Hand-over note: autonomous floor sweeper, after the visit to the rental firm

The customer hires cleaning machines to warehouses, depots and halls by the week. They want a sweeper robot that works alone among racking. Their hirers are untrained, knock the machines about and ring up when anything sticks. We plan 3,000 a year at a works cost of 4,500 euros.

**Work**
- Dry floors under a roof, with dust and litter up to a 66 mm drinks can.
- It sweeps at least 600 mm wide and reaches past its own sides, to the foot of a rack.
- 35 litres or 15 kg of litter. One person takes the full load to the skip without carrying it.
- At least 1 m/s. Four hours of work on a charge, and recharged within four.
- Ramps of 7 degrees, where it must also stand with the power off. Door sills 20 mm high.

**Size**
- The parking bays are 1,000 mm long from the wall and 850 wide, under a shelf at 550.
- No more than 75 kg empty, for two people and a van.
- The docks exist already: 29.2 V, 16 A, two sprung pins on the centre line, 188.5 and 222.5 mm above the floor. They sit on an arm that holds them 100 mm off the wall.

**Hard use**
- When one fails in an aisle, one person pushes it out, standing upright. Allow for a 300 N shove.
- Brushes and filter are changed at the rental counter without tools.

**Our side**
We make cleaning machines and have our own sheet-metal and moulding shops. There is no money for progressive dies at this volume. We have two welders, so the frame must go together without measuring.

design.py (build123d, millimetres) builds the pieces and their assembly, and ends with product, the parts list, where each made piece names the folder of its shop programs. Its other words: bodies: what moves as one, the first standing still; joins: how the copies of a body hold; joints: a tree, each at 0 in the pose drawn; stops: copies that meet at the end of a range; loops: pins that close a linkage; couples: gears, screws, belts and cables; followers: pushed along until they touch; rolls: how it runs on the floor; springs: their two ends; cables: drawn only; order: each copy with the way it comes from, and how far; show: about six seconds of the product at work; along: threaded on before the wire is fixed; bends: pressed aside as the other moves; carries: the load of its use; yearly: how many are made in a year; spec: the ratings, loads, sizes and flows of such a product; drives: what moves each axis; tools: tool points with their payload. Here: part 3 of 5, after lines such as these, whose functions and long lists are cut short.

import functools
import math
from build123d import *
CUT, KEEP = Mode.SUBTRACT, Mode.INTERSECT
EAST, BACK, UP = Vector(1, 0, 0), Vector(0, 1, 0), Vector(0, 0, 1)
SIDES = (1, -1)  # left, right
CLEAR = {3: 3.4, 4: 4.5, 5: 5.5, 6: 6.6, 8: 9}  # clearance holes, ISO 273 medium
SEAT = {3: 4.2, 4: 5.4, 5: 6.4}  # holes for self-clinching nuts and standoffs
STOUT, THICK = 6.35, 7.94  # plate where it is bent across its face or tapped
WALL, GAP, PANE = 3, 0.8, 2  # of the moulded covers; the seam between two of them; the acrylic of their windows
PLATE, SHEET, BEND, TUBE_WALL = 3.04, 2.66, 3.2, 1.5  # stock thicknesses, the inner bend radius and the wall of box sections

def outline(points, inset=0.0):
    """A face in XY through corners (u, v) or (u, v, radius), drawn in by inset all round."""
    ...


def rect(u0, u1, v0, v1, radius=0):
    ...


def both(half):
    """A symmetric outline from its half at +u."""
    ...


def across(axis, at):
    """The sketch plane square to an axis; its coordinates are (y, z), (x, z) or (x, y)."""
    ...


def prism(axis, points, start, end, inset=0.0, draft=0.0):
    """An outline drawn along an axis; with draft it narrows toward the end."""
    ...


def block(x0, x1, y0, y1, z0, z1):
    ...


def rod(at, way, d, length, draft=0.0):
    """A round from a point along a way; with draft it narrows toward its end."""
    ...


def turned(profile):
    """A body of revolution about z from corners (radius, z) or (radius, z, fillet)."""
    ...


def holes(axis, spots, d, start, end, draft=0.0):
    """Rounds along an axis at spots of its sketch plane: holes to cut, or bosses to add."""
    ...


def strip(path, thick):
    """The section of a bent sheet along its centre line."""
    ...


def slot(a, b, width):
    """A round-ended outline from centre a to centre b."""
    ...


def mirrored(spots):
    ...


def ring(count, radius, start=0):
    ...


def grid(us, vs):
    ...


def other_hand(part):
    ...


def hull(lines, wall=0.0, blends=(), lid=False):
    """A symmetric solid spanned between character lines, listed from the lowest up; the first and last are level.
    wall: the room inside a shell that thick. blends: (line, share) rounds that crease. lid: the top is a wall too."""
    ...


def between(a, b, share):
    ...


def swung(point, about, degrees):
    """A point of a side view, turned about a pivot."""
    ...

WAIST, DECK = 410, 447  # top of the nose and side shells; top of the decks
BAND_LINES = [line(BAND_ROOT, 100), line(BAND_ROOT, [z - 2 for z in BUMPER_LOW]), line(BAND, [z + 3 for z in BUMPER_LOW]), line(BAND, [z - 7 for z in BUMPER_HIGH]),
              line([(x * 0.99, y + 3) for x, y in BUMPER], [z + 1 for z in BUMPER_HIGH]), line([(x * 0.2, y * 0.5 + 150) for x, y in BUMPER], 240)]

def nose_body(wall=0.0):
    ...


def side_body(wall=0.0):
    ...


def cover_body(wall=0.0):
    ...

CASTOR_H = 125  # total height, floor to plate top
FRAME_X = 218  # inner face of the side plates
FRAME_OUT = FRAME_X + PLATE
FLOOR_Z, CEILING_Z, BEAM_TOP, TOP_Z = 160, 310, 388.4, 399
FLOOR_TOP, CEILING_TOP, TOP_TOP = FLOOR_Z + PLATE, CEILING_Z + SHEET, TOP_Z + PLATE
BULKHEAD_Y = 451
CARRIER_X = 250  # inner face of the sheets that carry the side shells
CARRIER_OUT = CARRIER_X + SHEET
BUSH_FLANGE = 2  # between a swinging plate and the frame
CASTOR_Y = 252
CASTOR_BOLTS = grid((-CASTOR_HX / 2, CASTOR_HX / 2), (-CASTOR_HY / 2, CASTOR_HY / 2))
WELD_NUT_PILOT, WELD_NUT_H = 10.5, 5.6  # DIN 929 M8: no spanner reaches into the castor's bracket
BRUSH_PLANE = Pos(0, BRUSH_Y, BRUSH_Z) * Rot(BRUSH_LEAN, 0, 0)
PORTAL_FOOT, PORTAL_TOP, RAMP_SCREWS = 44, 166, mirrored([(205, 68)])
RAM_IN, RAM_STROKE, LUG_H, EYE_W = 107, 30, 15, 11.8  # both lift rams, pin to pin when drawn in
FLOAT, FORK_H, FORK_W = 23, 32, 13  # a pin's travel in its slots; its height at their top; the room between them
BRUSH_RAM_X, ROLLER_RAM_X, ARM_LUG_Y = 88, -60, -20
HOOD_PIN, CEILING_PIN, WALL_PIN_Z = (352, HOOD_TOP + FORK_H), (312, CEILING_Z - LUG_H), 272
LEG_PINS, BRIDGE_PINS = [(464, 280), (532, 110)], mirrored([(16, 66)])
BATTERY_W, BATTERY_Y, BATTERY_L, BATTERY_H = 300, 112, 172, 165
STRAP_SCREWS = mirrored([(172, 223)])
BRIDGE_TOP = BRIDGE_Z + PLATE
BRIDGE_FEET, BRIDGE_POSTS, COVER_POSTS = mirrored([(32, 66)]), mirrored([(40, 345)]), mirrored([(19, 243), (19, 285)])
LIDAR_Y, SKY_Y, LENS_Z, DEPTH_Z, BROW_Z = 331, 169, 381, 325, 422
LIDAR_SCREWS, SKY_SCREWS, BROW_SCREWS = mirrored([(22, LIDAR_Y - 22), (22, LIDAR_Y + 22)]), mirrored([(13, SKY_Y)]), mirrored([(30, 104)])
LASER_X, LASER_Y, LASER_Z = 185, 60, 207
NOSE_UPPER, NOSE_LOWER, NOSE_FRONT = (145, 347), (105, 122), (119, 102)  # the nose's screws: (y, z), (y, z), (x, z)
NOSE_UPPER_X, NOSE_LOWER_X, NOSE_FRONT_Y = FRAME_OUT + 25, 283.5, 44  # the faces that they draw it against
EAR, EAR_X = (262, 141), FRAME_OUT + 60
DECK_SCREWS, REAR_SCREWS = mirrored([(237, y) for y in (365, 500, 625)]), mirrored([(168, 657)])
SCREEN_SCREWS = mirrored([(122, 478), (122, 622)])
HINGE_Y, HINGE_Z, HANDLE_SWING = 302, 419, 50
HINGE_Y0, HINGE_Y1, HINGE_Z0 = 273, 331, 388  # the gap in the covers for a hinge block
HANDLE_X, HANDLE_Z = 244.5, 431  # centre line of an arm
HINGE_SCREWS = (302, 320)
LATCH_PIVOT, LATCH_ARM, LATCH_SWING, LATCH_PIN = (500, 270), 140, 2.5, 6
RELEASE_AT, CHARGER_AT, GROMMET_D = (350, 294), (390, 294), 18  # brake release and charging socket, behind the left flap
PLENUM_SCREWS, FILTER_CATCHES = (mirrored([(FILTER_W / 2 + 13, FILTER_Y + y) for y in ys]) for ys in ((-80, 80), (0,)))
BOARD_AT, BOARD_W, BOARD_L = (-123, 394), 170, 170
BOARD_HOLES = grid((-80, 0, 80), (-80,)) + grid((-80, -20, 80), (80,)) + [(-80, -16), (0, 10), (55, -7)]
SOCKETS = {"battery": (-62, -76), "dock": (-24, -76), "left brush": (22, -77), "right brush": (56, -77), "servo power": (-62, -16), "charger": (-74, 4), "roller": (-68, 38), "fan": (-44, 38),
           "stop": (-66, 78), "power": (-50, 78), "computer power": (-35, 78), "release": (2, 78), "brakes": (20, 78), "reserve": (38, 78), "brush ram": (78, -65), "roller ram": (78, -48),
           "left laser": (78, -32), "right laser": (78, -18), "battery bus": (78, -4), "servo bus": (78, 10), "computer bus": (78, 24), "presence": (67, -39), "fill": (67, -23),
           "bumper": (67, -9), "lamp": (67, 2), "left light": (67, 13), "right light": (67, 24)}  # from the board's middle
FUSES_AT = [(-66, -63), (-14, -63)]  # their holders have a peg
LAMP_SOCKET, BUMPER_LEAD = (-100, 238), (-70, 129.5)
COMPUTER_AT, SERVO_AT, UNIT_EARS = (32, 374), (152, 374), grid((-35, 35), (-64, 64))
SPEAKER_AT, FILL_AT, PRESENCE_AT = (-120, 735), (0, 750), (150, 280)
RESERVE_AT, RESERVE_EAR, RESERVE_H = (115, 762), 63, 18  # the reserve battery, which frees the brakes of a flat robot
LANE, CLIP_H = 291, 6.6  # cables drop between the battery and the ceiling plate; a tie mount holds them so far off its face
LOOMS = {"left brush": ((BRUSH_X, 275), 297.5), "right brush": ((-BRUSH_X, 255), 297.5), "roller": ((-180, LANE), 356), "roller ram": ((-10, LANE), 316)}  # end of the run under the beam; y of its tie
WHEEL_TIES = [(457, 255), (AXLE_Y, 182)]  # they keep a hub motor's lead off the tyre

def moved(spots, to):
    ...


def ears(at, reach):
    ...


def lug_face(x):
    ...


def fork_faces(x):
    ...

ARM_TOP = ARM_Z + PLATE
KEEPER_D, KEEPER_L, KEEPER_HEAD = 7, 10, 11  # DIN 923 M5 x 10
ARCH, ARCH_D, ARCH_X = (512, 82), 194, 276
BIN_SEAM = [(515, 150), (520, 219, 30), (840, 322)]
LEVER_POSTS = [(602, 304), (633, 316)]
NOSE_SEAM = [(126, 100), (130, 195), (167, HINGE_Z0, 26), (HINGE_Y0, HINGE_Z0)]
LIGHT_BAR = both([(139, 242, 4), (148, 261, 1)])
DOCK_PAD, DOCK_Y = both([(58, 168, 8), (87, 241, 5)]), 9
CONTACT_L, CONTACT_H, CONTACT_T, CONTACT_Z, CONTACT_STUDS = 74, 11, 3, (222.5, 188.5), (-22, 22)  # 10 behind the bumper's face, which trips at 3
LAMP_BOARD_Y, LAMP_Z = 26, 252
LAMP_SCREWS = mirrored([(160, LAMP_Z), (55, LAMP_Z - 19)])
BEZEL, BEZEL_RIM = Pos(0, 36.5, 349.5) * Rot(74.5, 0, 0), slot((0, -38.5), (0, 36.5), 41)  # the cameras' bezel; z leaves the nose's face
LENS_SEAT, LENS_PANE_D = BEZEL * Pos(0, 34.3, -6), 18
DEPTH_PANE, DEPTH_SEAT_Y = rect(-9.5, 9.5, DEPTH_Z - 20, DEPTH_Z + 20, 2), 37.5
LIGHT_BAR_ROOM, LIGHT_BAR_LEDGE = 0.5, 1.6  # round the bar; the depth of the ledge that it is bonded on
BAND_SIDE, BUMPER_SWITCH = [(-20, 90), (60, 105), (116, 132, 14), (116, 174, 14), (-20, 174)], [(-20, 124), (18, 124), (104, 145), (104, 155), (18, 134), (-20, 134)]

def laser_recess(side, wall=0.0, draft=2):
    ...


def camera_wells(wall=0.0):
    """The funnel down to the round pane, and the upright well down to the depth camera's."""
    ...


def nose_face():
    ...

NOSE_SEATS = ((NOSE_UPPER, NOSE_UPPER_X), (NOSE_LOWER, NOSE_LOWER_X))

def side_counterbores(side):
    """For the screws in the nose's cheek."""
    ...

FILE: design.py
def make_nose_shell(drilled=True, blank=None):
    with BuildPart() as room:
        add(nose_body(WALL))
        add([prism("y", DOCK_PAD, 22, DOCK_Y + WALL, 1.5, 24), BEZEL * prism("z", BEZEL_RIM, -4, -1.6, 0, 40)])
        add([laser_recess(side, 2.5, 1.5) for side in SIDES] + camera_wells(2.5) + holes("y", mirrored([NOSE_FRONT]), 15, 0, NOSE_FRONT_Y, 1), mode=CUT)
        add([boss - hole for boss, hole in zip(holes("y", LAMP_SCREWS, 6.5, LAMP_BOARD_Y, 5, -0.7), holes("y", LAMP_SCREWS, 2.3, LAMP_BOARD_Y, 5, 0.5))], mode=CUT)
        for side in SIDES:  # flat seats behind the side screws
            add([block(side * seat, side * 300, y - 45, y + 6, z - 6, z + 6) for (y, z), seat in NOSE_SEATS], mode=CUT)
    with BuildPart() as nose:
        add(blank or nose_face())
        add(prism("x", [(-20, 92), (48, 92), (126.4, 109), *NOSE_SEAM[1:], (HINGE_Y0, WAIST + GAP / 2), (-20, WAIST + GAP / 2)], -320, 320, GAP / 2), mode=KEEP)
        add(room.part, mode=CUT)
        add(prism("y", both([(117, 60), (117, 86), (96, 113, 6)]), -20, 60), mode=CUT)  # large litter passes between the brushes
        add([prism("y", LIGHT_BAR, 0, 24, 2.5), prism("y", DEPTH_PANE, 30, 50, 2), *holes("y", [(0, LENS_Z)], 14, 45, 70)], mode=CUT)  # behind the panes, a ledge stays for the adhesive
        add([prism("y", rect(side * LASER_X - 14, side * LASER_X + 14, LASER_Z - 11, LASER_Z + 11, 3), 15, 55) for side in SIDES], mode=CUT)
        add(holes("y", grid(CONTACT_STUDS, CONTACT_Z), CLEAR[4], 0, 20) + holes("y", mirrored([NOSE_FRONT]), CLEAR[4], 30, 50), mode=CUT)
        add([hole for side in SIDES for hole in side_counterbores(side)] + holes("y", [BUMPER_LEAD], 5, 0, 30), mode=CUT)
        if drilled:
            add([hole for side in SIDES for at, seat in NOSE_SEATS for hole in holes("x", [at], CLEAR[4], side * seat, side * (seat + WALL))], mode=CUT)
    return nose.part


def make_light_bar():
    with BuildPart() as bar:
        add(prism("y", LIGHT_BAR, 0, 24))
        add(nose_body(-0.7), mode=KEEP)
        add(nose_body(LIGHT_BAR_LEDGE - 0.04), mode=CUT)
    return bar.part


def flat_pane(edge):
    with BuildPart() as pane:
        with BuildSketch():
            add(outline(edge))
        extrude(amount=PANE)
    return pane.part


def make_laser_window():
    return flat_pane(rect(-18, 18, -16, 16, 3))


def make_depth_window():
    return flat_pane(DEPTH_PANE)


def make_lens_window():
    with BuildPart() as pane:
        with BuildSketch():
            Circle(LENS_PANE_D / 2)
        extrude(amount=PANE)
    return pane.part


def make_dock_contact():
    with BuildPart() as contact:
        add(block(-CONTACT_L / 2, CONTACT_L / 2, -CONTACT_T, 0, -CONTACT_H / 2, CONTACT_H / 2))
    return contact.part


def make_bumper_band():
    """Hollow, and bonded by its rims: a light touch bends its face on to the switch."""
    with BuildPart() as band:
        add(hull(BAND_LINES))
        add(prism("x", BAND_SIDE, -320, 320), mode=KEEP)
        add(hull(BAND_LINES, WALL) & prism("x", BAND_SIDE, -320, 320, WALL), mode=CUT)
        add(nose_body(-0.04), mode=CUT)
    return band.part


def make_bumper_switch():
    """It runs round both corners."""
    with BuildPart() as switch:
        add(prism("x", BUMPER_SWITCH, -320, 320))
        add(nose_body(-6), mode=KEEP)
        add(nose_body(-0.04), mode=CUT)
    return switch.part


# ---------------------------------------------------------------- side shells, doors and pods
SILL_LINE = [(445, 152), (420, 137, 30), (385, 141, 60), (335, 159, 90), (283, 158)]
SIDE_EDGE = [(126.4, 109), *NOSE_SEAM[1:3], (HINGE_Y1, HINGE_Z0), (HINGE_Y1, WAIST + GAP / 2), (840, WAIST + GAP / 2), *BIN_SEAM[::-1], *SILL_LINE]
DOORWAY, FLAP_Z = [(271, 110), (302, 317, 10), (445, 317, 10), (449, 255, 200), (445, 185, 200), (446, 110)], 263
DOOR_LUG, NAIL_NOTCH = (404, 134), rect(362, 385, 314.5, 320, 1.5)
SHELL_BOSSES = [(262, 365), (232, 240), (385, 372), (470, 280), (620, 380), (675, 372)]
DOOR_MAGNETS, UPPER_MAGNETS, LEFT_MAGNETS = [(294, 192), (433, 205)], [(318, 298), (425, 298)], [(301, 246), (434, 246)]
POD_FOOT, POD_X = [(407, 402, 9), (503, 404.5, 400), (559, 402, 18), (581, 372, 120), (597, 337, 18), (502, 286, 24)], 258
POD_BOSSES, POD_WALL, POD_DRAFT = [(447, 387), (553, 358)], 2.5, 3.5
POD_PLANE = Plane((CARRIER_OUT, 492, 355), x_dir=(0, 45, -58), z_dir=EAST)  # the side camera looks forward and down
CAMERA_TILT = 35  # outward, to the pod's window and clear of the flank
CAMERA_SEAT, BRACKET_SCREWS = Pos(0, -1, SHEET / 2) * Rot(-CAMERA_TILT, 0, 0) * Pos(0, -13.5, SHEET / 2), mirrored([(14, 13)])  # in the pod's plane
POD_LEAD, *POD_SCREWS = [tuple(POD_PLANE.from_local_coords(spot))[1:] for spot in [(0, -20), *BRACKET_SCREWS]]
POD_NIB = (553, 313.5)
POD_WINDOW = Plane(POD_PLANE.location * Pos(3, -13.6, 37.1) * Rot(CAMERA_TILT, 0, 0))  # the face of the window
POD_PANE = slot((-29, 0), (29, 0), 20)
POD_FACETS = [[(295, 471, 383), (300, 510, 330), (272, 562, 398)], [(272, 412, 400), (295, 471, 383), (272, 562, 400)],
              [(300, 509, 330), (286, 520, 301), (277, 594, 338)], [(299, 508, 326), (277, 497, 292), (280, 524, 296)]]  # three points on each: outer, top, lower, and the chin
LEVER_POCKET = [(579, 315, 9), (650, 344, 9), (660, 285, 9), (590, 258, 9)]


def cored(spots, d, bore, seat=None):
    """Hollow bosses from the carrier's face out to the skin; seat: (diameter, depth) for a magnet."""
    bores = [holes("x", [at], bore, CARRIER_OUT, 305, 0.6) + (holes("x", [at], seat[0], CARRIER_OUT, CARRIER_OUT + seat[1]) if seat else []) for at in spots]
    return [boss.cut(*hole) for boss, hole in zip(holes("x", spots, d, CARRIER_OUT, 305, -0.6), bores)]


@functools.cache
def side_face(lever):
    return side_body().cut(*holes("x", [EAR], 9, EAR_X + WALL, 300), *[prism("x", LEVER_POCKET, 305, 256, draft=1.5)] * lever)

def side_shell(lever):
    with BuildPart() as room:
        add(side_body(WALL))
        add(cored(SHELL_BOSSES, 7.2, 2.8) + holes("x", [EAR], 13, EAR_X, 300), mode=CUT)
        if lever:
            add(prism("x", LEVER_POCKET, 305, 253.5, -2.5, 1.5), mode=CUT)
    with BuildPart() as shell:
        add(side_face(lever))
        add(prism("x", SIDE_EDGE, 120, 320, GAP / 2) + prism("x", slot(EAR, (EAR[0], EAR[1] + 20), 20), 120, 320), mode=KEEP)
        add(room.part, mode=CUT)
        add([prism("x", DOORWAY, 200, 320, -GAP / 2), *holes("x", [ARCH], ARCH_D, 200, 320)], mode=CUT)
        add(holes("x", [EAR], CLEAR[4], 270, 300) + holes("x", POD_BOSSES, 9.5, 240, 300), mode=CUT)
        add(POD_PLANE * prism("z", rect(-29, 29, -23, 14, 4), 0, 40), mode=CUT)
        if lever:
            add([prism("x", slot((y, z), swung((y, z), LATCH_PIVOT, LATCH_SWING), 9), 250, 257) for y, z in LEVER_POSTS], mode=CUT)
    return shell.part


def make_left_shell():
    return side_shell(True)


def make_right_shell():
    return other_hand(side_shell(False))


def door(z0, z1, magnets, lug=False):
    """The part of the doorway's panel between two heights; magnets hold it on the carrier."""
    reach = prism("x", [(260, 330), (460, 330), *SILL_LINE, (260, 158)], 200, 320)
    with BuildPart() as panel:
        add(prism("x", DOORWAY, 200, 320, GAP / 2))
        add(reach + prism("x", slot(DOOR_LUG, (DOOR_LUG[0], 150), 16), 200, 320) if lug else reach, mode=KEEP)
        add(block(200, 320, 250, 470, z0, z1), mode=KEEP)
        add(side_body(), mode=KEEP)
        add(side_body(WALL).cut(*cored(magnets, 9.6, 4.6, (6.05, 3))), mode=CUT)
        add([*holes("x", [ARCH], ARCH_D, 200, 320), *holes("x", [DOOR_LUG] * lug, 5, 200, 320), prism("x", NAIL_NOTCH, 200, 320)], mode=CUT)
    return panel.part


def make_left_door():
    return door(100, FLAP_Z - GAP / 2, DOOR_MAGNETS + LEFT_MAGNETS)


def make_left_flap():
    return door(FLAP_Z + GAP / 2, 330, UPPER_MAGNETS)


def make_right_door():
    return other_hand(door(100, 330, DOOR_MAGNETS + UPPER_MAGNETS, True))


@functools.cache
def pod_body(wall=0.0):
    facets = [Plane(a, z_dir=(Vector(b) - Vector(a)).cross(Vector(c) - Vector(a))) for a, b, c in POD_FACETS]
    with BuildPart() as roof:
        add(block(POD_X - 40, 320, 390, 620, 260, 420))
        for facet in (POD_WINDOW, *facets):
            split(bisect_by=facet.offset(-wall), keep=Keep.BOTTOM)
        fillet([edge for edge in roof.edges() if all(face.normal_at().X > 0.1 for face in roof.faces() if edge in face.edges())], 8 - wall)
    with BuildPart() as body:
        add(prism("x", POD_FOOT, POD_X, 302, wall, POD_DRAFT))
        add(roof.part, mode=KEEP)
        if not wall:
            fillet([edge for edge in body.edges() if sorted(face.normal_at(edge @ 0.5).X > 0.1 for face in body.faces() if edge in face.edges()) == [False, True]], POD_WALL)
    return body.part


def pod_seat(wall=0.0):
    return POD_WINDOW * prism("z", POD_PANE, -PANE - wall, 3, -0.15 - wall / 2, -37)


@functools.cache
def make_left_pod():
    room = pod_body(POD_WALL) - pod_seat(POD_WALL)
    with BuildPart() as pod:
        add([pod_body(), *holes("x", [POD_NIB], 9, POD_X, 277, 5)])
        add([side_body(-0.1), room, pod_seat()], mode=CUT)
        add([boss & (pod_body(1) + block(CARRIER_X, POD_X, 400, 610, 280, 410)) for boss in cored(POD_BOSSES, 7.2, 2.8)])
        add(Solid.extrude(POD_WINDOW.offset(-PANE) * outline(POD_PANE, 2.5), -EAST * 6), mode=CUT)
    return pod.part


def make_pod_window():
    return flat_pane(POD_PANE)


def make_right_pod():
    return other_hand(make_left_pod())


def make_camera_bracket():
    """In the pod's plane."""
    end = tuple((CAMERA_SEAT * Pos(0, -9, -SHEET / 2)).position)[1:]
    with BuildPart() as bracket:
        add(prism("x", strip([end, (-1, SHEET / 2), (20, SHEET / 2)], SHEET), -25, 25))
        add([CAMERA_SEAT * hole for hole in holes("z", ears((0, 0), 18), CLEAR[3], 1, -4) + holes("z", [(0, 0)], 8, 1, -4)], mode=CUT)
        add(holes("z", BRACKET_SCREWS, 3, 0, SHEET), mode=CUT)
    return bracket.part


def make_left_carrier(service=True):
    # carries a side shell, its door and its pod
    x, z = CARRIER_X + SHEET / 2, TOP_TOP + SHEET / 2
    edge = [(220, 228, 10), (280, 180, 10), (308, 180, 8), (308, 278, 12), (424, 278, 12), (424, 194, 8), (446, 194, 8), (446, 255, 10), (490, 270, 10), (568, 335, 10),
            (568, 360, 8), (688, 360, 8), (688, 410), (352, 410), (352, 380, 4), (250, 380, 10), (220, 300, 30)]
    with BuildPart() as carrier:
        add(prism("y", strip([(x, 170), (x, z), (228, z)], SHEET), 200, 700))
        add(prism("x", edge, 220, 260), mode=KEEP)
        add([prism("x", window, 240, 260) for window in (rect(242, 288, 255, 345, 12), rect(312, 425, 315, 358, 12))], mode=CUT)
        for spots, d in ((SHELL_BOSSES + POD_BOSSES, 3.9), (POD_SCREWS, CLEAR[3]), ([POD_LEAD], 14), ([RELEASE_AT, CHARGER_AT] * service, 16.2)):
            if spots:
                add(holes("x", spots, d, 245, 260), mode=CUT)
        add(holes("z", DECK_SCREWS[::2], CLEAR[4], TOP_TOP, WAIST), mode=CUT)
    return carrier.part


def make_right_carrier():
    return other_hand(make_left_carrier(False))


# ---------------------------------------------------------------- decks
DECK_X, DECK_SEAM, DECK_BACK = 225, 430, 648
BROW, BROW_SLOT = both([(108, WAIST - 3), (45, 433, 20)]), slot((-34, BROW_Z), (34, BROW_Z), 13)
BROW_PANE, BROW_SEAT_Y = slot((-34, BROW_Z), (34, BROW_Z), 17), 56.5  # the pane is bonded behind the slot
SHOULDER_LIGHT, SHOULDER_LED = [(127.5, WAIST), (140, 424.4, 6), (243, 424.4, 6), (252, WAIST)], (190, 416.5)
PLINTH, PLINTH_TOP = rect(-38, 38, 222, 378, 16), 453
PLINTH_GLASS = rect(-31, 31, 229, 371, 9)
SKY_D, SKY_Z, POST_TOP = 64, 443, BRIDGE_TOP + 30
GLASS_MAGNET = 4
COVER_SEAT = PLINTH_TOP - PANE - GLASS_MAGNET - 2.2  # the plinth glass holds by magnets on the heads of the cover's screws
SCREEN, SCREEN_Z = rect(-145, 145, 459, 643, 10), 431
STOP_AT, POWER_AT, BUTTON_Z = (-193, 523), (-193, 567), 442
SCREEN_MAGNETS = grid((-90, 90), (500, 600))
LEDGE, LEDGE_TOP, DECK_SEAL = rect(3.6 - DECK_X, DECK_X - 3.6, DECK_SEAM - 12, DECK_SEAM + 2), 440, 6  # a gutter under the seam, sealed to the top cover


def cover_plan(wall=0.0):
    """Seen from above: narrowed behind the shoulders for the handle's arms."""
    edge = both([(300, 0), (300, HINGE_Y0 - GAP / 2), (DECK_X, HINGE_Y0 - GAP / 2, 3), (DECK_X, 480)])
    return prism("z", edge, WAIST - 10, 460, wall - 0.17, 1)


@functools.cache
def cover_face():
    with BuildPart() as face:
        add(cover_body())
        add(cover_plan(), mode=KEEP)
        add(prism("z", PLINTH, DECK - 2, PLINTH_TOP, -1, 30))
        add([prism("z", PLINTH_GLASS, PLINTH_TOP - PANE, PLINTH_TOP, -0.1), Pos(0, SKY_Y, 0) * turned([(0, SKY_Z), (32.1, SKY_Z), (32.2, SKY_Z + 1.5), (42, DECK + 1), (0, DECK + 1)])], mode=CUT)
        add(holes("z", COVER_POSTS, 8.6, PLINTH_TOP, COVER_SEAT, 1) + holes("z", [(164, 390), (129, 331), (199, 331)], 6, DECK + 1, DECK - 0.6), mode=CUT)
    return face.part


def make_top_cover():
    with BuildPart() as room:
        add(cover_body(WALL))
        add(cover_plan(WALL), mode=KEEP)
        add(prism("z", PLINTH, DECK - 5, PLINTH_TOP - PANE - 2.5, 3, 30))
        add(Pos(0, SKY_Y, 0) * turned([(0, SKY_Z - 2.5), (34, SKY_Z - 2.5), (44, DECK - 2), (0, DECK - 2)]), mode=CUT)
        add(holes("z", COVER_POSTS, 13.4, PLINTH_TOP, POST_TOP, 1), mode=CUT)
    with BuildPart() as cover:
        add(cover_face())
        add(block(-300, 300, 0, DECK_SEAM - GAP / 2, WAIST, 460), mode=KEEP)
        add(room.part, mode=CUT)
        add([prism("y", BROW, 30, 80, -0.05), *[prism("x", SHOULDER_LIGHT, side * 205, side * 270, -0.05, 0.6) for side in SIDES]], mode=CUT)
        add([prism("x", [(131, WAIST + 2), (249.5, WAIST + 2), (252.5, WAIST - 1), (127, WAIST - 1)], side * 205, side * 270) for side in SIDES], mode=CUT)
        add(holes("z", [(0, LIDAR_Y)], 50, 440, 460) + holes("z", [(0, SKY_Y)], 54, 430, 460) + holes("z", COVER_POSTS, CLEAR[4], 430, 460), mode=CUT)
    return cover.part


def make_brow_bezel():
    with BuildPart() as bezel:
        add(prism("y", BROW, 30, 80))
        add(block(-120, 120, 30, 80, WAIST + 0.5, 440), mode=KEEP)
        add(cover_body(0.5), mode=KEEP)
        add([cover_body(WALL) - prism("y", BROW_PANE, BROW_SEAT_Y, 50, draft=-2), prism("y", BROW_SLOT, 30, 80, -0.4, 1)], mode=CUT)
    return bezel.part


def make_brow_window():
    return flat_pane(BROW_PANE)


LED_X = 240  # the face of a shoulder light's lamp socket lies 6 inward of this


@functools.cache
def make_left_light():
    with BuildPart() as light:
        add(prism("x", SHOULDER_LIGHT, 205, 270, draft=0.6))
        add(cover_body(), mode=KEEP)
        add(cover_body(WALL) - (holes("x", [SHOULDER_LED], 8.4, LED_X - 6, 270, -1)[0] - holes("x", [SHOULDER_LED], 5.2, LED_X - 6, 270, 0.6)[0]), mode=CUT)
    return light.part


def make_right_light():
    return other_hand(make_left_light())


def make_plinth_glass():
    with BuildPart() as pane:
        add(prism("z", PLINTH_GLASS, PLINTH_TOP - PANE, PLINTH_TOP))
        add(holes("z", [(0, LIDAR_Y)], 49, 440, 460), mode=CUT)
    return pane.part


def make_sky_window():
    with BuildPart() as pane:
        add(rod((0, 0, 0), UP, SKY_D, PANE))
    return pane.part


def screen_deck_body(wall=0.0):
    with BuildPart() as body:
        add(prism("z", both([(DECK_X, DECK_SEAM - 20), (DECK_X, DECK_BACK, 46)]), WAIST - 1, DECK - wall, wall, 1))
        fillet(body.faces().sort_by(Axis.Z)[-1].edges().sort_by(Axis.Y)[1:], 4 - wall)
        add(prism("z", rect(-157, 157, 447, 700, 18), DECK + 1, SCREEN_Z - wall, -wall * 1.2, 28), mode=CUT)
        add(prism("z", slot(STOP_AT, POWER_AT, 46), DECK + 1, BUTTON_Z - wall, -wall * 1.1, 20), mode=CUT)
        add(prism("z", rect(206, 220, DECK_SEAM + 2, DECK_SEAM + 14, 1), DECK - 1 - wall / 2, DECK), mode=CUT)  # thumb notch
        add(holes("z", [(STOP_AT[0], 450)], 8 + 1.7 * wall, DECK, DECK - 5 - wall, 1), mode=CUT)
        add(holes("z", SCREEN_SCREWS, 9.6 + 1.7 * wall, DECK, TOP_TOP + WALL - wall, 0.7), mode=CUT)
    return body.part


def make_screen_deck():
    with BuildPart() as deck:
        add(screen_deck_body())
        add([block(-300, 300, 400, 700, 400, WAIST), screen_deck_body(WALL)], mode=CUT)
        add(prism("z", rect(2 - DECK_X, DECK_X - 2, DECK_SEAM, DECK_SEAM + 3.2), DECK - 2.5, LEDGE_TOP - 2.5, draft=1))
        add(prism("x", [(400, 400), (DECK_SEAM + GAP / 2, 400), (DECK_SEAM + GAP / 2, LEDGE_TOP), (DECK_SEAM + GAP, 460), (400, 460)], -300, 300), mode=CUT)
        add(prism("z", LEDGE, LEDGE_TOP - 2.5, LEDGE_TOP))
        add(holes("z", SCREEN_SCREWS, 14.1, WAIST + 2, TOP_TOP, 0.7))
        add(holes("z", SCREEN_SCREWS, 9.6, DECK, TOP_TOP + WALL, 0.7), mode=CUT)
        for spots, d in ((SCREEN_SCREWS, CLEAR[4]), ([STOP_AT], 22.3), ([POWER_AT], 16.2), ([(0, 600)], 24)):
            add(holes("z", spots, d, TOP_Z, DECK), mode=CUT)
    return deck.part


def make_deck_seal():
    with BuildPart() as seal:
        add(prism("z", rect(16 - DECK_X, DECK_X - 16, DECK_SEAM - 11, DECK_SEAM - 4, 1), LEDGE_TOP, LEDGE_TOP + DECK_SEAL))
    return seal.part


def rear_deck_body(wall=0.0):
    """With a scoop, which lays the trolley handle's grip open from above."""
    return side_body(wall) - prism("z", rect(-113, 113, 804, 860, 8), 320, WAIST, -wall, -1)


def make_rear_deck():
    under = WAIST - WALL
    with BuildPart() as deck:
        add(block(-120 + GAP, 120 - GAP, 700, 840, 327, WAIST))
        add(rear_deck_body(), mode=KEEP)
        add(rear_deck_body(WALL) & block(-130, 130, 690, 840, 300, under), mode=CUT)
        add(side_body(WALL + GAP / 2) & block(-300, 300, HINGE_Y1 + 1, 840, under, WAIST))
        add(prism("z", both([(DECK_X - 5, 300), (DECK_X - 5, DECK_BACK - 5, 41)]), under, WAIST), mode=CUT)
        add(holes("z", DECK_SCREWS, 10, under, TOP_TOP + SHEET, 1) + holes("z", REAR_SCREWS, 10, under, TOP_TOP, 1))
        add(holes("z", DECK_SCREWS + REAR_SCREWS, CLEAR[4], TOP_Z, WAIST), mode=CUT)
    return deck.part


# ---------------------------------------------------------------- handle, about the centre plane of an arm (x) and its centre line (z)
ARM_W, ARM_H, BOW_W, BOW_H = 26, 32, 22, 28
ARM_Y0, ARM_Y1, CROSS_Y, CROSS_W, CROSS_H = 330.5, 698, 670, 25, 20
KNUCKLE_R, KNUCKLE_SCREWS = DECK - HINGE_Z, (339, 352)
BOW_Y0, BOW_Y1, BOW_CORNER, BOW_TURN, BOW_STRAIGHT = 366, 704, 60, 79, 45  # start of a leg and of its bend; the corner's radius and degrees; the length that the bender clamps
BOW_ARCH = (HANDLE_X - BOW_CORNER - BOW_STRAIGHT * math.sin(math.radians(BOW_TURN))) / math.cos(math.radians(BOW_TURN)) + BOW_CORNER
HANDLE_SLIDE, STOP_PIN_Y = 250, 380
HINGE_SEAT, HINGE_HEAD = 17, 14  # the screw seats on the end of the hinge post, which holds the cheeks on two friction washers: 5 N m a side
GUIDE_T = 4.76
SLIDER_X, SLIDER_L, SLIDER_SCREW, SLIDER_TRAVEL, LOCK_D = 31, 73, 65, 7, 6
CROSS_X = HANDLE_X - ARM_W / 2
SLOT_W, ARM_SLOT, SLIDER_SLOT = 6.4, (STOP_PIN_Y + 0.7, STOP_PIN_Y + HANDLE_SLIDE - 0.7), (SLIDER_SCREW - SLIDER_TRAVEL + 0.2, SLIDER_SCREW - 0.2)
LOCK_ENDS, LOCK_WIRE, LOCK_SPRING_D, LOCK_SPRING_L = (10, CROSS_X + 6.5), 0.8, 9, 2 * SLIDER_SCREW - 6


def box_section(w, h, radius):
    return rect(-w / 2, w / 2, -h / 2, h / 2, radius)


def head_seat(side, reach=5):
    return rod((side * HINGE_SEAT, HINGE_Y, HINGE_Z), EAST * side, HINGE_HEAD + 0.5, reach, -2)


def make_hinge_block(drilled=True):
    """A fork, about the arm's centre plane; the knuckle lands on the rib between its cheeks."""
    foot, a = BEAM_TOP, math.radians(HANDLE_SWING)
    cheek = [(HINGE_Y0 + 1, foot), (HINGE_Y1 - 1, foot), (HINGE_Y1 - 2, DECK - 0.5, 8), (HINGE_Y0 + 2, DECK - 0.5, 26)]
    stop = [(HINGE_Y - r * math.cos(a), HINGE_Z - r * math.sin(a)) for r in (KNUCKLE_R + 1, 17)]
    with BuildPart() as fork:
        add(prism("y", [(-19, foot), (19, foot), (18, DECK), (14.4, DECK), (13.4, foot + 4, 1), (-13.4, foot + 4, 1), (-14.4, DECK), (-18, DECK)], HINGE_Y0, HINGE_Y1))
        add(prism("x", cheek, -25, 25), mode=KEEP)
        add(prism("x", [(stop[0][0] - 0.3, foot + 1), *stop, (stop[1][0] + 1, stop[1][1] - 0.5), (stop[1][0] + 1.4, foot + 1)], -15, 15))
        add(holes("z", [(0, y) for y in HINGE_SCREWS], CLEAR[5], foot, foot + 5), mode=CUT)
        add([head_seat(side) for side in SIDES], mode=CUT)
        if drilled:
            add(holes("x", [(HINGE_Y, HINGE_Z)], 8, -25, 25), mode=CUT)
    return fork.part


def make_knuckle(drilled=True):
    top, low, half = DECK, HANDLE_Z - ARM_H / 2, ARM_W / 2
    head = [(HINGE_Y - KNUCKLE_R, HINGE_Z), (HINGE_Y, HINGE_Z), (HINGE_Y, low), (ARM_Y0, low), (ARM_Y0, top), (HINGE_Y - KNUCKLE_R, top, KNUCKLE_R - 1)]
    eye = {side: holes("x", [(HINGE_Y, HINGE_Z)], 18, 0, side * half, 1.5) for side in SIDES}
    spigot = rect(ARM_Y0 - 3, BOW_Y0 - 4, low + TUBE_WALL + 0.1, top - TUBE_WALL - 0.1, 2)
    with BuildPart() as knuckle:
        for side in SIDES:
            add([prism("x", head, 0, side * half, draft=1), prism("x", spigot, 0, side * (half - TUBE_WALL - 0.8), draft=1), *eye[side]])
        for side in SIDES:
            add(prism("x", [(278.5, 423, 1.5), (HINGE_Y, 423), (HINGE_Y, 418.5), (328, 418.5, 2), (328, 443.5, 2), (280, 443.5, 20)], side * half, side * 1.75, draft=3) - eye[side], mode=CUT)
            add(prism("x", rect(ARM_Y0 + 1, BOW_Y0 - 7, low + 4.5, top - 4.5, 2), side * half, side * 1.75, draft=3).cut(*holes("z", [(0, y) for y in KNUCKLE_SCREWS], 6.6, low, top)), mode=CUT)
        add([hole for side in SIDES for hole in holes("x", [(HINGE_Y, HINGE_Z)], 9.6, side * half, 0, 1)], mode=CUT)
        if drilled:
            add(holes("x", [(HINGE_Y, HINGE_Z)], 10, -half, half), mode=CUT)
            add(holes("z", [(0, y) for y in KNUCKLE_SCREWS], 4, top, top - 13.5) + holes("z", [(0, y) for y in KNUCKLE_SCREWS], 3.3, top, top - 16), mode=CUT)
    return knuckle.part


def make_handle_arm():
    with BuildPart() as arm:
        add(prism("y", box_section(ARM_W, ARM_H, 3), ARM_Y0, ARM_Y1))
        add(prism("y", box_section(ARM_W, ARM_H, 3), ARM_Y0, ARM_Y1, TUBE_WALL), mode=CUT)
        add(prism("z", slot(*[(0, y) for y in ARM_SLOT], SLOT_W), -ARM_H, 0), mode=CUT)  # its ends stop the bow
        add(holes("z", [(0, y) for y in KNUCKLE_SCREWS], CLEAR[4], 0, ARM_H) + holes("x", [(CROSS_Y, 0)], LOCK_D + 1, -ARM_W, ARM_W), mode=CUT)
    return arm.part


def bow_path():
    """Centre line of the grip bow: from a leg round a corner, by a short straight into the arch, and back."""
    a = math.radians(BOW_TURN)
    corner = [(HANDLE_X - BOW_CORNER * (1 - math.cos(share * a)), BOW_Y1 + BOW_CORNER * math.sin(share * a)) for share in (0, 0.5, 1)]
    x, y = BOW_ARCH * math.cos(a), corner[-1][1] + BOW_STRAIGHT * math.cos(a)
    half = [Edge.make_line((HANDLE_X, BOW_Y0), corner[0]), Edge.make_three_point_arc(*corner), Edge.make_line(corner[-1], (x, y))]
    return Wire([*half, Edge.make_three_point_arc((x, y), (0, y + BOW_ARCH * (1 - math.sin(a))), (-x, y)), *[edge.mirror(Plane.YZ) for edge in half[::-1]]])


def make_handle_bow():
    start = Plane((HANDLE_X, BOW_Y0, 0), x_dir=EAST, z_dir=BACK)
    with BuildPart() as bow:
        with BuildSketch(start):
            RectangleRounded(BOW_W, BOW_H, 5)
            RectangleRounded(BOW_W - 2 * TUBE_WALL, BOW_H - 2 * TUBE_WALL, 5 - TUBE_WALL, mode=CUT)
        sweep(path=bow_path())
        add(holes("z", mirrored([(HANDLE_X, STOP_PIN_Y)]), 5, -BOW_H, BOW_H), mode=CUT)
        add(holes("x", [(CROSS_Y, 0), (CROSS_Y - HANDLE_SLIDE, 0)], LOCK_D + 1, -HANDLE_X - BOW_W, HANDLE_X + BOW_W), mode=CUT)
    return bow.part


def make_cross_tube():
    with BuildPart() as tube:
        add(prism("x", box_section(CROSS_W, CROSS_H, 3), -CROSS_X, CROSS_X))
        add(prism("x", box_section(CROSS_W, CROSS_H, 3), -CROSS_X, CROSS_X, TUBE_WALL), mode=CUT)
        add([prism("z", slot(*[(side * x, 0) for x in SLIDER_SLOT], SLOT_W), 0, CROSS_H) for side in SIDES], mode=CUT)
    return tube.part


def tee_body(wall=0.0):
    """A saddle over an arm and the end of the cross tube, which leaves toward -x."""
    grow = 2.3 - wall
    with BuildPart() as body:
        for axis, w, h, start, end in (("y", ARM_W, ARM_H, -30 - wall, 30 + wall), ("x", CROSS_W, CROSS_H, -46 - wall, 0)):
            add(prism(axis, both([(w / 2 + grow + 0.35, -ARM_H / 2), (w / 2 + grow, h / 2 + grow, 3 + grow)]), start, end))
    return body.part


def make_handle_tee(drilled=True):
    with BuildPart() as tee:
        add(tee_body())
        add(prism("z", rect(-46, 20, -30, 30), -ARM_H / 2, ARM_H, draft=1), mode=KEEP)
        add(tee_body(2.25), mode=CUT)
        if drilled:
            add(holes("x", [(0, 0)], 7, 0, 20), mode=CUT)
    return tee.part


def make_slider(drilled=True):
    """Along x from its inner end, where the finger tab stands."""
    section = box_section(CROSS_W, CROSS_H, 3)
    with BuildPart() as slider:
        add(prism("x", section, 0, SLIDER_L, -3.2, 0.5))
        add(prism("x", rect(0, 41, -CROSS_H / 2 - 3, CROSS_H / 2 + 3, 5), 0, 12, draft=1))
        add(prism("x", rect(CROSS_W / 2 + 3.2, 38.5, -CROSS_H / 2 - 0.5, CROSS_H / 2 + 0.5, 2.5), 0, 9.5, draft=1), mode=CUT)
        add(prism("x", section, 0, SLIDER_L, -0.85, 0.5), mode=CUT)
        if drilled:
            add(holes("z", [(SLIDER_SCREW - SLIDER_X, 0)], 6.1, -CROSS_H, CROSS_H), mode=CUT)
    return slider.part


def make_rod_guide():
    """In an end of the cross tube: it keeps the withdrawn rod in line with its holes."""
    with BuildPart() as guide:
        add(prism("x", box_section(CROSS_W, CROSS_H, 3), CROSS_X - GUIDE_T, CROSS_X, TUBE_WALL + 0.1))
        add(holes("x", [(0, 0)], LOCK_D + 0.3, 0, CROSS_X), mode=CUT)
    return guide.part


def make_lock_rod():
    with BuildPart() as pin:
        add(holes("x", [(0, 0)], LOCK_D, *LOCK_ENDS))
        add(holes("z", [(SLIDER_SCREW, 0)], 3, -5, 5), mode=CUT)
    return pin.part


def make_lock_spring():
    with BuildPart() as spring:
        add(turned(rect(LOCK_SPRING_D / 2 - LOCK_WIRE, LOCK_SPRING_D / 2, 0, LOCK_SPRING_L)))
    return spring.part


# ---------------------------------------------------------------- boards, and electric units as sold but for their faces
BOARD_T, BOARD_POST = 1.6, 10 - SHEET
LAMP_BOARD_L, LAMP_BOARD_Z, LAMP_BOARD_H = 334, 245, 36
EAR_T = 2.5  # mounting flange of a unit
PORT, PORT_ROWS = 18, (12, 24)  # pitch and heights of its sockets


def make_drive_board():
    with BuildPart() as board:
        with BuildSketch():
            RectangleRounded(BOARD_W, BOARD_L, 3)
            with Locations(*BOARD_HOLES):
                Circle(3.2 / 2, mode=CUT)
            with Locations(*FUSES_AT):
                Circle(2.4 / 2, mode=CUT)
        extrude(amount=BOARD_T)
    return board.part


def make_lamp_board():
    with BuildPart() as board:
        with BuildSketch():
            RectangleRounded(LAMP_BOARD_L, LAMP_BOARD_H, 3)
            with Locations(*moved(LAMP_SCREWS, (0, -LAMP_BOARD_Z))):
                Circle(3.2 / 2, mode=CUT)
        extrude(amount=BOARD_T)
    return board.part


def make_battery():
    with BuildPart() as pack:
        add(prism("z", rect(-BATTERY_W / 2, BATTERY_W / 2, 0, BATTERY_L, 8), 0, BATTERY_H))
        fillet(pack.edges().filter_by(Plane.XY), 4)
        add([block(-122, -90, 128, 156, BATTERY_H, BATTERY_H + 12), rod((-70, 142, BATTERY_H), UP, 14, 8)])  # keyed sockets for power and CAN
        add([prism("z", rect(x - 30, x + 30, 25, 55, 8), BATTERY_H - 14, BATTERY_H) for x in (-100, 100)], mode=CUT)  # hand holds
    return pack.part


def make_reserve_battery():
    """Eight small cells side by side, in a case with two ears."""
    with BuildPart() as pack:
        add([prism("z", slot((-RESERVE_EAR, 0), (RESERVE_EAR, 0), 10), 0, EAR_T), prism("z", rect(-58, 58, -27, 27, 4), 0, RESERVE_H)])
        add(holes("z", ears((0, 0), RESERVE_EAR), CLEAR[3], 0, EAR_T), mode=CUT)
    return pack.part


def finned_case(width, height, rows):
    """A flanged case with cooling fins, and rows of five sockets at both ends."""
    with BuildPart() as case:
        add([prism("z", rect(-width / 2, width / 2, -71, 71, 4), 0, EAR_T), prism("z", rect(-width / 2, width / 2, -56, 56, 3), 0, height)])
        add([block(x - 2.5, x + 2.5, -56, 56, height - 9, height) for x in range(-40, 41, 8)], mode=CUT)
        add([block(k * PORT - 7, k * PORT + 7, side * 56, side * 50, z - 4, z + 4) for k in range(-2, 3) for side in SIDES for z in rows], mode=CUT)
        add(holes("z", UNIT_EARS, CLEAR[4], 0, EAR_T), mode=CUT)
    return case.part


def make_computer():
    return finned_case(110, 42, PORT_ROWS)


def make_servo_driver():
    return finned_case(97, 31, PORT_ROWS[:1])


def make_lidar():
    with BuildPart() as lidar:
        add(prism("z", rect(-30, 30, -30, 30, 6), 0, 27))
        add(turned([(0, 27), (24, 27), (24, 61), (21.5, 62), (20.5, 73, 1), (17, 77, 1), (0, 77)]))
        add(holes("z", moved(LIDAR_SCREWS, (0, -LIDAR_Y)), 3, 0, 7), mode=CUT)
    return lidar.part


def camera(size, screws, lenses=()):
    """A box on its mounting face, with two tapped holes; lenses: (axis, spot, diameter, from, to)."""
    with BuildPart() as case:
        add(prism("z", rect(*size[:4], 3), 0, size[4]))
        add(holes("z", screws, 3, 0, 7), mode=CUT)
        for axis, spot, d, start, end in lenses:
            add(holes(axis, [spot], d, start, end))
            add(holes(axis, [spot], d * 0.7, end, end - math.copysign(0.6, end - start), 40), mode=CUT)
    return case.part


def make_sky_camera():
    return camera((-18, 18, -18, 18, 14), ears((0, 0), 13), [("z", (0, 0), 22, 14, 26)])


def make_colour_camera():
    return camera((-18, 18, -14, 14, 15), ears((0, 0), 13), [("z", (0, 0), 22, 15, 26)])


def make_nose_camera():
    return camera((-27, 27, -12.5, 12.5, 40), ears((0, 0), 18), [("z", (u, 0), 9, 40, 41) for u in (-12, 0, 12)])


def make_side_camera():
    return camera((-26, 26, -9, 9, 27), ears((0, 0), 18), [("y", (u, 21), 8, side * 9, side * 10) for u in (-15, 0, 15) for side in (-1,)])


def make_brow_sensor():
    return camera((-42, 42, -44, 10, 19), ears((0, 0), 30), [("y", (u, BROW_Z - BRIDGE_TOP), 8, -44, -45) for u in (-10, 12)])


def make_line_laser():
    return camera((-15, 15, -9, 9, 56), ears((0, 0), 11), [("y", (0, LASER_Z - FLOOR_TOP), 13, -9, -22)])


def eared(d, height, reach):
    with BuildPart() as unit:
        add([prism("z", slot((-reach, 0), (reach, 0), 10), 0, EAR_T), rod((0, 0, 0), UP, d, height)])
        add(holes("z", ears((0, 0), reach), CLEAR[3], 0, EAR_T), mode=CUT)
    return unit.part


def make_speaker():
    return eared(50, 22, 31)


def make_bin_sensor():
    return eared(20, 12, 17)


def make_antenna():
    with BuildPart() as antenna:
        add(block(-8, 8, -35, 35, -1, 0))
    return antenna.part


def make_screen():
    with BuildPart() as screen:
        add(prism("z", SCREEN, SCREEN_Z, DECK - 1))
        chamfer(screen.faces().sort_by(Axis.Z)[-1].edges(), 1.5)
        add(prism("z", rect(-75, 75, 630, 652, 3), SCREEN_Z, SCREEN_Z + 6))  # the lip by which it is lifted
        add(block(-146, 146, 623, 623.8, DECK - 1.6, DECK), mode=CUT)  # edge of the glass
        add(holes("z", SCREEN_MAGNETS, 10.4, SCREEN_Z, SCREEN_Z + 3), mode=CUT)
    return screen.part


def make_stop_button():
    with BuildPart() as button:
        add(turned([(0, -42), (10.4, -42), (10.4, -14), (11, -14), (11, 0), (18.5, 0), (18.5, 3.5, 1), (9, 3.5), (9, 6), (14, 6), (15.5, 17, 3), (0, 18)]))
    return button.part


def make_power_button():
    with BuildPart() as button:
        add(turned([(0, -30), (7.4, -30), (7.4, -12), (8, -12), (8, 0), (9.5, 0), (9.5, 3, 1), (7, 3), (7, 4, 0.5), (0, 4)]))
    return button.part


def make_charging_socket():
    with BuildPart() as socket_:
        add(turned([(0, -18), (7.4, -18), (7.4, -10), (8, -10), (8, 0), (9.5, 0), (9.5, 2), (7.5, 2), (7.5, 7), (0, 7)]))
        add(holes("z", ring(3, 3.6), 2.6, 7, -2), mode=CUT)
    return socket_.part


def make_lamp():
    with BuildPart() as lamp:
        add([turned([(0, 0), (2.9, 0), (2.9, 1), (2.5, 1), (2.5, 8.6, 2.4), (0, 8.6)]), block(-1.5, 1.5, -0.25, 0.25, -4, 0)])
    return lamp.part


# ---------------------------------------------------------------- standard parts
KEYS, FLATS = {3: 2, 4: 2.5, 5: 3, 6: 4, 8: 5}, {3: 5.5, 4: 7, 5: 8, 6: 10, 8: 13, 12: 18}


def hexagon(flats, z0, z1):
    return prism("z", ring(6, flats / math.sqrt(3)), z0, z1)


def shank(d, length, top=0.0):
    return [(0, top - length), (0.39 * d, top - length), (d / 2, top - length + 0.12 * d), (d / 2, top)]


def make_button_screw(d, length, flange=0.0):
    r, h = {3: 5.7, 4: 7.6, 5: 9.5, 8: 14}[d] / 2, 0.55 * d
    with BuildPart() as screw:
        add(turned([*shank(d, length), (r, 0), (r, 0.15 * h), (0.75 * r, 0.75 * h, 0.6 * d), (0.42 * r, h), (0, h)]))
        if flange:
            add(rod((0, 0, 0), UP, flange, 0.2 * d))
        add(hexagon(KEYS[d], 0.35 * h, h), mode=CUT)
    return screw.part


def make_sunk_screw():
    with BuildPart() as screw:
        add(turned([*shank(4, 16)[:-1], (2, -2.48), (4.48, 0), (0, 0)]))
        add(hexagon(KEYS[4], -1.8, 0), mode=CUT)
    return screw.part


def make_pan_screw(d, length, point=True):
    r, h = {2.9: (2.75, 2.4), 3: (2.8, 2.4), 3.5: (3.3, 2.9)}[d]
    with BuildPart() as screw:
        add(turned([*([(0, -length), (0.15 * d, -length), (d / 2, 0.8 * d - length), (d / 2, 0)] if point else shank(d, length)), (r, 0), (r, h, 1.2), (0, h)]))
        add([block(-u, u, -v, v, h - 1.4, h) for u, v in ((1.3, 0.35), (0.35, 1.3))], mode=CUT)
    return screw.part


def make_shoulder_screw(length):
    """Its origin is the shoulder that bears on the work."""
    with BuildPart() as screw:
        add(turned([*shank(6, 11), (3.99, 0), (3.99, length), (6.5, length), (6.5, length + 5), (6, length + 5.5), (0, length + 5.5)]))
        add(hexagon(4, length + 2.2, length + 6), mode=CUT)
    return screw.part


def make_keeper():
    """A slotted shoulder screw; its origin is the shoulder that bears on the work."""
    top = KEEPER_L + 2.7
    with BuildPart() as screw:
        add(turned([*shank(5, 6), (KEEPER_D / 2, 0), (KEEPER_D / 2, KEEPER_L), (KEEPER_HEAD / 2, KEEPER_L), (KEEPER_HEAD / 2, top, 0.6), (0, top)]))
        add(block(-KEEPER_HEAD, KEEPER_HEAD, -0.6, 0.6, top - 1.3, top), mode=CUT)
    return screw.part


def make_set_screw():
    with BuildPart() as screw:
        add(turned([*shank(4, 6), (0, 0)]))
        add(hexagon(2, -2.3, 0), mode=CUT)
    return screw.part


def make_thumb_screw():
    with BuildPart() as screw:
        add(turned([*shank(6, 12), (12, 0), (12, 5, 0.6), (0, 5)]))
    return screw.part


def make_nut(d, height, flats=None, collar=0.0, flange=0.0):
    flats = flats or FLATS[d]
    with BuildPart() as nut:
        add([hexagon(flats, 0, height)] + ([rod((0, 0, height), UP, 0.93 * flats, collar)] if collar else []))
        if flange:
            add(turned([(0, 0), (flange / 2, 0), (flange / 2, 0.15 * d), (0.45 * flats, 0.3 * d), (0, 0.3 * d)]))
        add(rod((0, 0, 0), UP, d, height + collar), mode=CUT)
    return nut.part


def make_standoff(d, length):
    """Male and female; it stands on z = 0."""
    with BuildPart() as post:
        add([hexagon(FLATS[d], 0, length), rod((0, 0, 0), -UP, d, 6)])
        add(rod((0, 0, length), -UP, d, min(9, length - 1)), mode=CUT)
    return post.part


def make_sleeve(bore, d, length, z=0.0):
    with BuildPart() as sleeve:
        add(turned(rect(bore / 2, d / 2, z, z + length)))
    return sleeve.part


def make_pin(d, length, z=0.0, lead=0.1):
    c = lead * d
    with BuildPart() as pin:
        add(turned([(0, z), (d / 2 - c, z), (d / 2, z + c), (d / 2, z + length - c), (d / 2 - c, z + length), (0, z + length)]))
    return pin.part


def make_grooved_pin(d, length, grooved=1.0):
    """The lips of its three grooves grip in a plain drilled hole; grooved: their share of the length, from z = 0."""
    with BuildPart() as pin:
        add(make_pin(d, length))
        with PolarLocations(0, 3):
            add(prism("z", [(0.42 * d, 0), (0.52 * d, -0.05 * d), (0.52 * d, 0.05 * d)], 0, grooved * length), mode=CUT)
    return pin.part


def make_clinch_nut(d):
    body, height = {3: (6.3, 1.5), 4: (7.9, 2), 5: (8.7, 2)}[d]
    with BuildPart() as nut:
        add(turned([(d / 2, -0.9), (SEAT[d] / 2, -0.9), (SEAT[d] / 2, 0), (body / 2, 0), (body / 2, height), (d / 2, height)]))
    return nut.part


def make_weld_nut():
    with BuildPart() as nut:
        add([hexagon(14, 0, WELD_NUT_H), rod((0, 0, 0), -UP, WELD_NUT_PILOT - 0.1, 0.9)])
        add(rod((0, 0, -1), UP, 8, WELD_NUT_H + 1), mode=CUT)
    return nut.part


def make_hinge_post():
    """The sleeve of a binding post, from the underside of its flat head."""
    with BuildPart() as post:
        add(turned([(0, 1.5), (HINGE_HEAD / 2, 1.5, 0.6), (HINGE_HEAD / 2, 0), (3.985, 0), (3.985, -33.6), (3.6, -34), (3, -34), (3, -19), (0, -19)]))
        add(hexagon(4, -1.5, 1.5), mode=CUT)
    return post.part


def make_hinge_screw():
    with BuildPart() as screw:
        add(turned([*shank(6, 12), (HINGE_HEAD / 2, 0), (HINGE_HEAD / 2, 1.5, 0.6), (0, 1.5)]))
        add(hexagon(4, -1.5, 1.5), mode=CUT)
    return screw.part


def make_tie_mount(bore=5.1):
    """With its tie drawn round a cable that runs along x."""
    with BuildPart() as mount:
        add([prism("z", rect(-6.25, 6.25, -6.25, 6.25, 1.5), 0, 1.5), block(-2, 2, -2, 2, 0, CLIP_H), *holes("x", [(0, CLIP_H)], bore + 2.1, -2, 2)])
        add(holes("x", [(0, CLIP_H)], bore, -2, 2), mode=CUT)
    return mount.part


def make_weld_stud():
    with BuildPart() as stud:
        add(rod((0, 0, 0), UP, 4, 16))
    return stud.part


def make_flanged_bush(shoulder, play):
    """It runs on a shoulder screw, with so much end play at either side."""
    with BuildPart() as bush:
        add(turned([(4.03, play), (7.5, play), (7.5, BUSH_FLANGE), (5.025, BUSH_FLANGE), (5.025, shoulder - play), (4.03, shoulder - play)]))
    return bush.part


BEARINGS = {6001: (12, 17.1, 28, 8), 6003: (17, 22.8, 35, 10), 6004: (20, 27, 42, 12)}  # bore, inner ring, outside, width

def make_bearing_ring(number, outer):
    bore, middle, d, width = BEARINGS[number]
    if not outer:
        return make_sleeve(bore, middle, width)
    with BuildPart() as race:  # the seals lie below the ring's faces
        add(turned([(middle / 2 + 0.1, 0.3), (d / 2 - 2, 0.3), (d / 2 - 2, 0), (d / 2, 0), (d / 2, width), (d / 2 - 2, width), (d / 2 - 2, width - 0.3), (middle / 2 + 0.1, width - 0.3)]))
    return race.part


# ---------------------------------------------------------------- where the copies stand, in the order in which they go together
PLACES, PLACE, BODIES, JOINS, RAMS = {}, {}, {"frame": []}, [], {}
HOME = Location()


def put(piece, *places, on="frame"):
    """Sets copies of a piece on a body, and gives their names."""
    names = []
    for place in places or [HOME]:
        PLACES.setdefault(piece, []).append(place)
        names.append(f"{piece}-{len(PLACES[piece])}")
        PLACE[names[-1]] = place
    BODIES.setdefault(on, []).extend(names)
    return names


def copies(piece, shape):
    return [place * shape for place in PLACES[piece]]


def facing(at, way, x_dir=None):
    return Plane(at, x_dir=x_dir, z_dir=way).location


def on_face(axis, at, spots, side=1, base=HOME):
    """Places on a face square to an axis, with their z along it (side 1) or against it."""
    return [base * facing(across(axis, at).from_local_coords(spot), {"x": EAST, "y": BACK, "z": UP}[axis] * side) for spot in spots]


def own(name, way=UP):
    """A direction of a copy's own, in the product."""
    return Plane(PLACE[name]).from_local_coords(way) - PLACE[name].position


def come(names, way, travel=60):
    return [{"put": names, "from": [round(v, 5) for v in way], "travel": travel}]


def each(names, travel=30, side=1):
    """One step a copy, each along its own axis."""
    return [step for name in names for step in come([name], own(name) * side, travel)]


def built(name, steps, way=None, travel=60, path=None):
    return [{"group": name, "steps": steps}, {"put": ["@" + name], "path": path} if path else come(["@" + name], way, travel)[0]]


def first(names):
    return [{"put": names}]


def join(names, others, how):
    """Joins each copy to one other, or pair by pair; gives the copies back."""
    JOINS.extend([name, others[k % len(others)], how] for k, name in enumerate(names))
    return names


def bearing(number, place, inner_on, outer_on):
    return put(f"Bearing {number} inner ring", place, on=inner_on), put(f"Bearing {number} outer ring", place, on=outer_on)


def lug(piece, face, pin, foot_way, on="frame"):
    return put(piece, facing((face, *pin), EAST, (-foot_way).cross(EAST)), on=on)


def fork(x, pin, foot_way, on):
    return [name for face in fork_faces(x) for name in lug("Slotted lug", face, pin, foot_way, on)]


def clinch(d, plate, places, on="frame"):
    """The step that presses self-clinching nuts into one face of a sheet."""
    nuts = join(put(f"Clinch nut M{d}", *places, on=on), plate, "press")
    return come(nuts, own(nuts[0]), 12)


def pivot(at, x, side, body, plate, kind="Pivot"):
    """A flanged bush in a swinging plate; gives the bush, and the steps of the shoulder screw and its nut."""
    bush = join(put(f"{kind} bush", *on_face("x", x, [at], side), on=body), plate, "press")
    screw = put(f"{kind} screw", *on_face("x", x, [at], side))
    return bush, each(screw, 25) + each(put("Lock nut M6", *on_face("x", x - side * PLATE, [at], -side)), 12)


def sprung_nut(d, place, on="frame"):
    """A wave washer and a lock nut, which set the friction of a turn button."""
    return each(put(f"Wave washer M{d}", place, on=on) + put(f"Lock nut M{d}", place * Pos(0, 0, 0.5), on=on), 12)


def ram(name, x, top, low):
    """A lift ram from a pin on the frame to one that floats in a fork; gives its two parts, the upper pin's screw and nut, and the steps of the lower one."""
    along = Vector(x, *low) - Vector(x, *top)
    place, pin, end = facing((x, *top), along, EAST), {"on": f"{name} pin"}, x - 10
    parts = put("Ram case", place, on=f"{name} ram case") + put("Ram rod", place * Pos(0, 0, along.length - RAM_IN), on=f"{name} ram rod")
    RAMS[name] = (parts, (x, *top), (x, *low), along)
    steps = [{"put": put("Fork screw", *on_face("x", end, [low]), **pin), "path": [[35, 0, 0], [0, -150, 0]]}]
    steps += each(put("Washer M6", *on_face("x", end, [low], -1), **pin) + put("Lock nut M6", *on_face("x", end - 1.6, [low], -1), **pin))
    return parts, put("Ram screw", *on_face("x", x - 6, [top])) + put("Lock nut M6", *on_face("x", lug_face(x), [top], -1)), steps


ARM_PIN, WALL_PIN = tuple((BRUSH_PLANE * Pos(0, ARM_LUG_Y, ARM_TOP + FORK_H)).position)[1:], (BATTERY_Y - PLATE - LUG_H, WALL_PIN_Z)
BRUSH_UP = Plane(BRUSH_PLANE).z_dir
HANDS = (("left", 1), ("right", -1))

# the welded frame; every screw that has no lock nut goes in with medium thread locker, but for those in plastic and the thumb screws
floor = put("Floor plate")
plates = put("Side plate", Pos(FRAME_X, 0, 0), Pos(-FRAME_OUT, 0, 0))
wheel_legs = join(put("Wheel leg", Pos(FRAME_OUT, 0, 0), Pos(-FRAME_OUT - STOUT, 0, 0)), plates, "weld")
castor_bracket, battery_wall = join(put("Castor bracket", Pos(0, CASTOR_Y, 0)), floor, "weld"), join(put("Battery wall"), floor, "weld")
floor_rib = join(join(put("Floor rib"), floor, "weld"), castor_bracket, "weld")
plough = join(put("Litter plough"), floor, "weld")
ceiling, bulkhead, beam, top_plate = put("Ceiling plate"), put("Bulkhead"), put("Hinge beam"), put("Top plate")
for member in (floor, ceiling, bulkhead, beam, top_plate):
    join(plates, member, "weld")
join(bulkhead, ceiling, "weld")
wall_lug = join(lug("Ram lug", lug_face(BRUSH_RAM_X), WALL_PIN, BACK), battery_wall, "weld")
ceiling_lug = join(lug("Ram lug", lug_face(ROLLER_RAM_X), CEILING_PIN, UP), ceiling, "weld")
board_spots = moved(BOARD_HOLES, BOARD_AT)
ORDER = first(floor) + clinch(5, floor, on_face("z", FLOOR_Z, STRAP_SCREWS, -1)) + clinch(4, floor, on_face("y", NOSE_FRONT_Y + PLATE, mirrored([NOSE_FRONT])))
for side in SIDES:
    ORDER += clinch(4, floor, on_face("x", side * (NOSE_LOWER_X - PLATE), [NOSE_LOWER], -side))
weld_nuts = join(put("Weld nut M8", *on_face("z", CASTOR_H + PLATE, moved(CASTOR_BOLTS, (0, CASTOR_Y)))), castor_bracket, "weld")
ORDER += built("castor bracket", first(castor_bracket) + each(weld_nuts, 15), -UP) + come(floor_rib, -UP) + come(plough, -UP) + come(battery_wall, UP) + come(wall_lug, -BACK)
ORDER += each(join(put("Frame pin", *on_face("z", FLOOR_Z - 2, BRIDGE_PINS)), floor, "press"))
frame_sides = []
for (hand, side), plate, leg in zip(HANDS, plates, wheel_legs):
    pins = join(put("Frame pin", *on_face("x", side * FRAME_X, LEG_PINS, side)), [plate], "press")
    steps = first([plate]) + clinch(4, [plate], on_face("x", side * FRAME_X, [NOSE_UPPER, EAR], -side)) + each(pins) + come([leg], EAST * side)
    frame_sides.append(built(f"{hand} frame side", steps, EAST * side, 80))
steps = first(ceiling) + come(join(put("Board post", *on_face("z", CEILING_Z, board_spots)), ceiling, "press"), -UP, 20)
steps += clinch(4, ceiling, on_face("z", CEILING_Z, PLENUM_SCREWS + moved(UNIT_EARS, COMPUTER_AT) + moved(UNIT_EARS, SERVO_AT), -1))
steps += clinch(3, ceiling, on_face("z", CEILING_Z, ears(SPEAKER_AT, 31) + ears(FILL_AT, 17) + ears(RESERVE_AT, RESERVE_EAR), -1)) + come(ceiling_lug, -UP)
ORDER += frame_sides[0] + built("ceiling", steps, -EAST)
steps = first(bulkhead) + clinch(3, bulkhead, on_face("y", BULKHEAD_Y + SHEET, ears(PRESENCE_AT, 17))) + clinch(4, bulkhead, on_face("y", BULKHEAD_Y, RAMP_SCREWS, -1))
ORDER += built("bulkhead", steps, -EAST, 10) + frame_sides[1] + come(beam, UP)
ORDER += built("top plate", first(top_plate) + clinch(4, top_plate, on_face("z", TOP_Z, DECK_SCREWS + REAR_SCREWS + SCREEN_SCREWS, -1)), UP)

# ties for the leads of what moves
for name, (end, y) in LOOMS.items():
    start, = moved([SOCKETS[name]], BOARD_AT)
    tie = facing((*between(start, end, (y - start[1]) / (end[1] - start[1])), BEAM_TOP - THICK), -UP, Vector(end) - Vector(start))
    ORDER += come(join(put("Wide tie mount" if name == "roller" else "Tie mount", tie), beam, "glue"), -UP, 20)
for side, leg in zip(SIDES, wheel_legs):
    ORDER += come(join(put("Wide tie mount", *[facing((side * (FRAME_OUT + STOUT), *at), EAST * side, UP) for at in WHEEL_TIES]), [leg], "glue"), EAST * side)
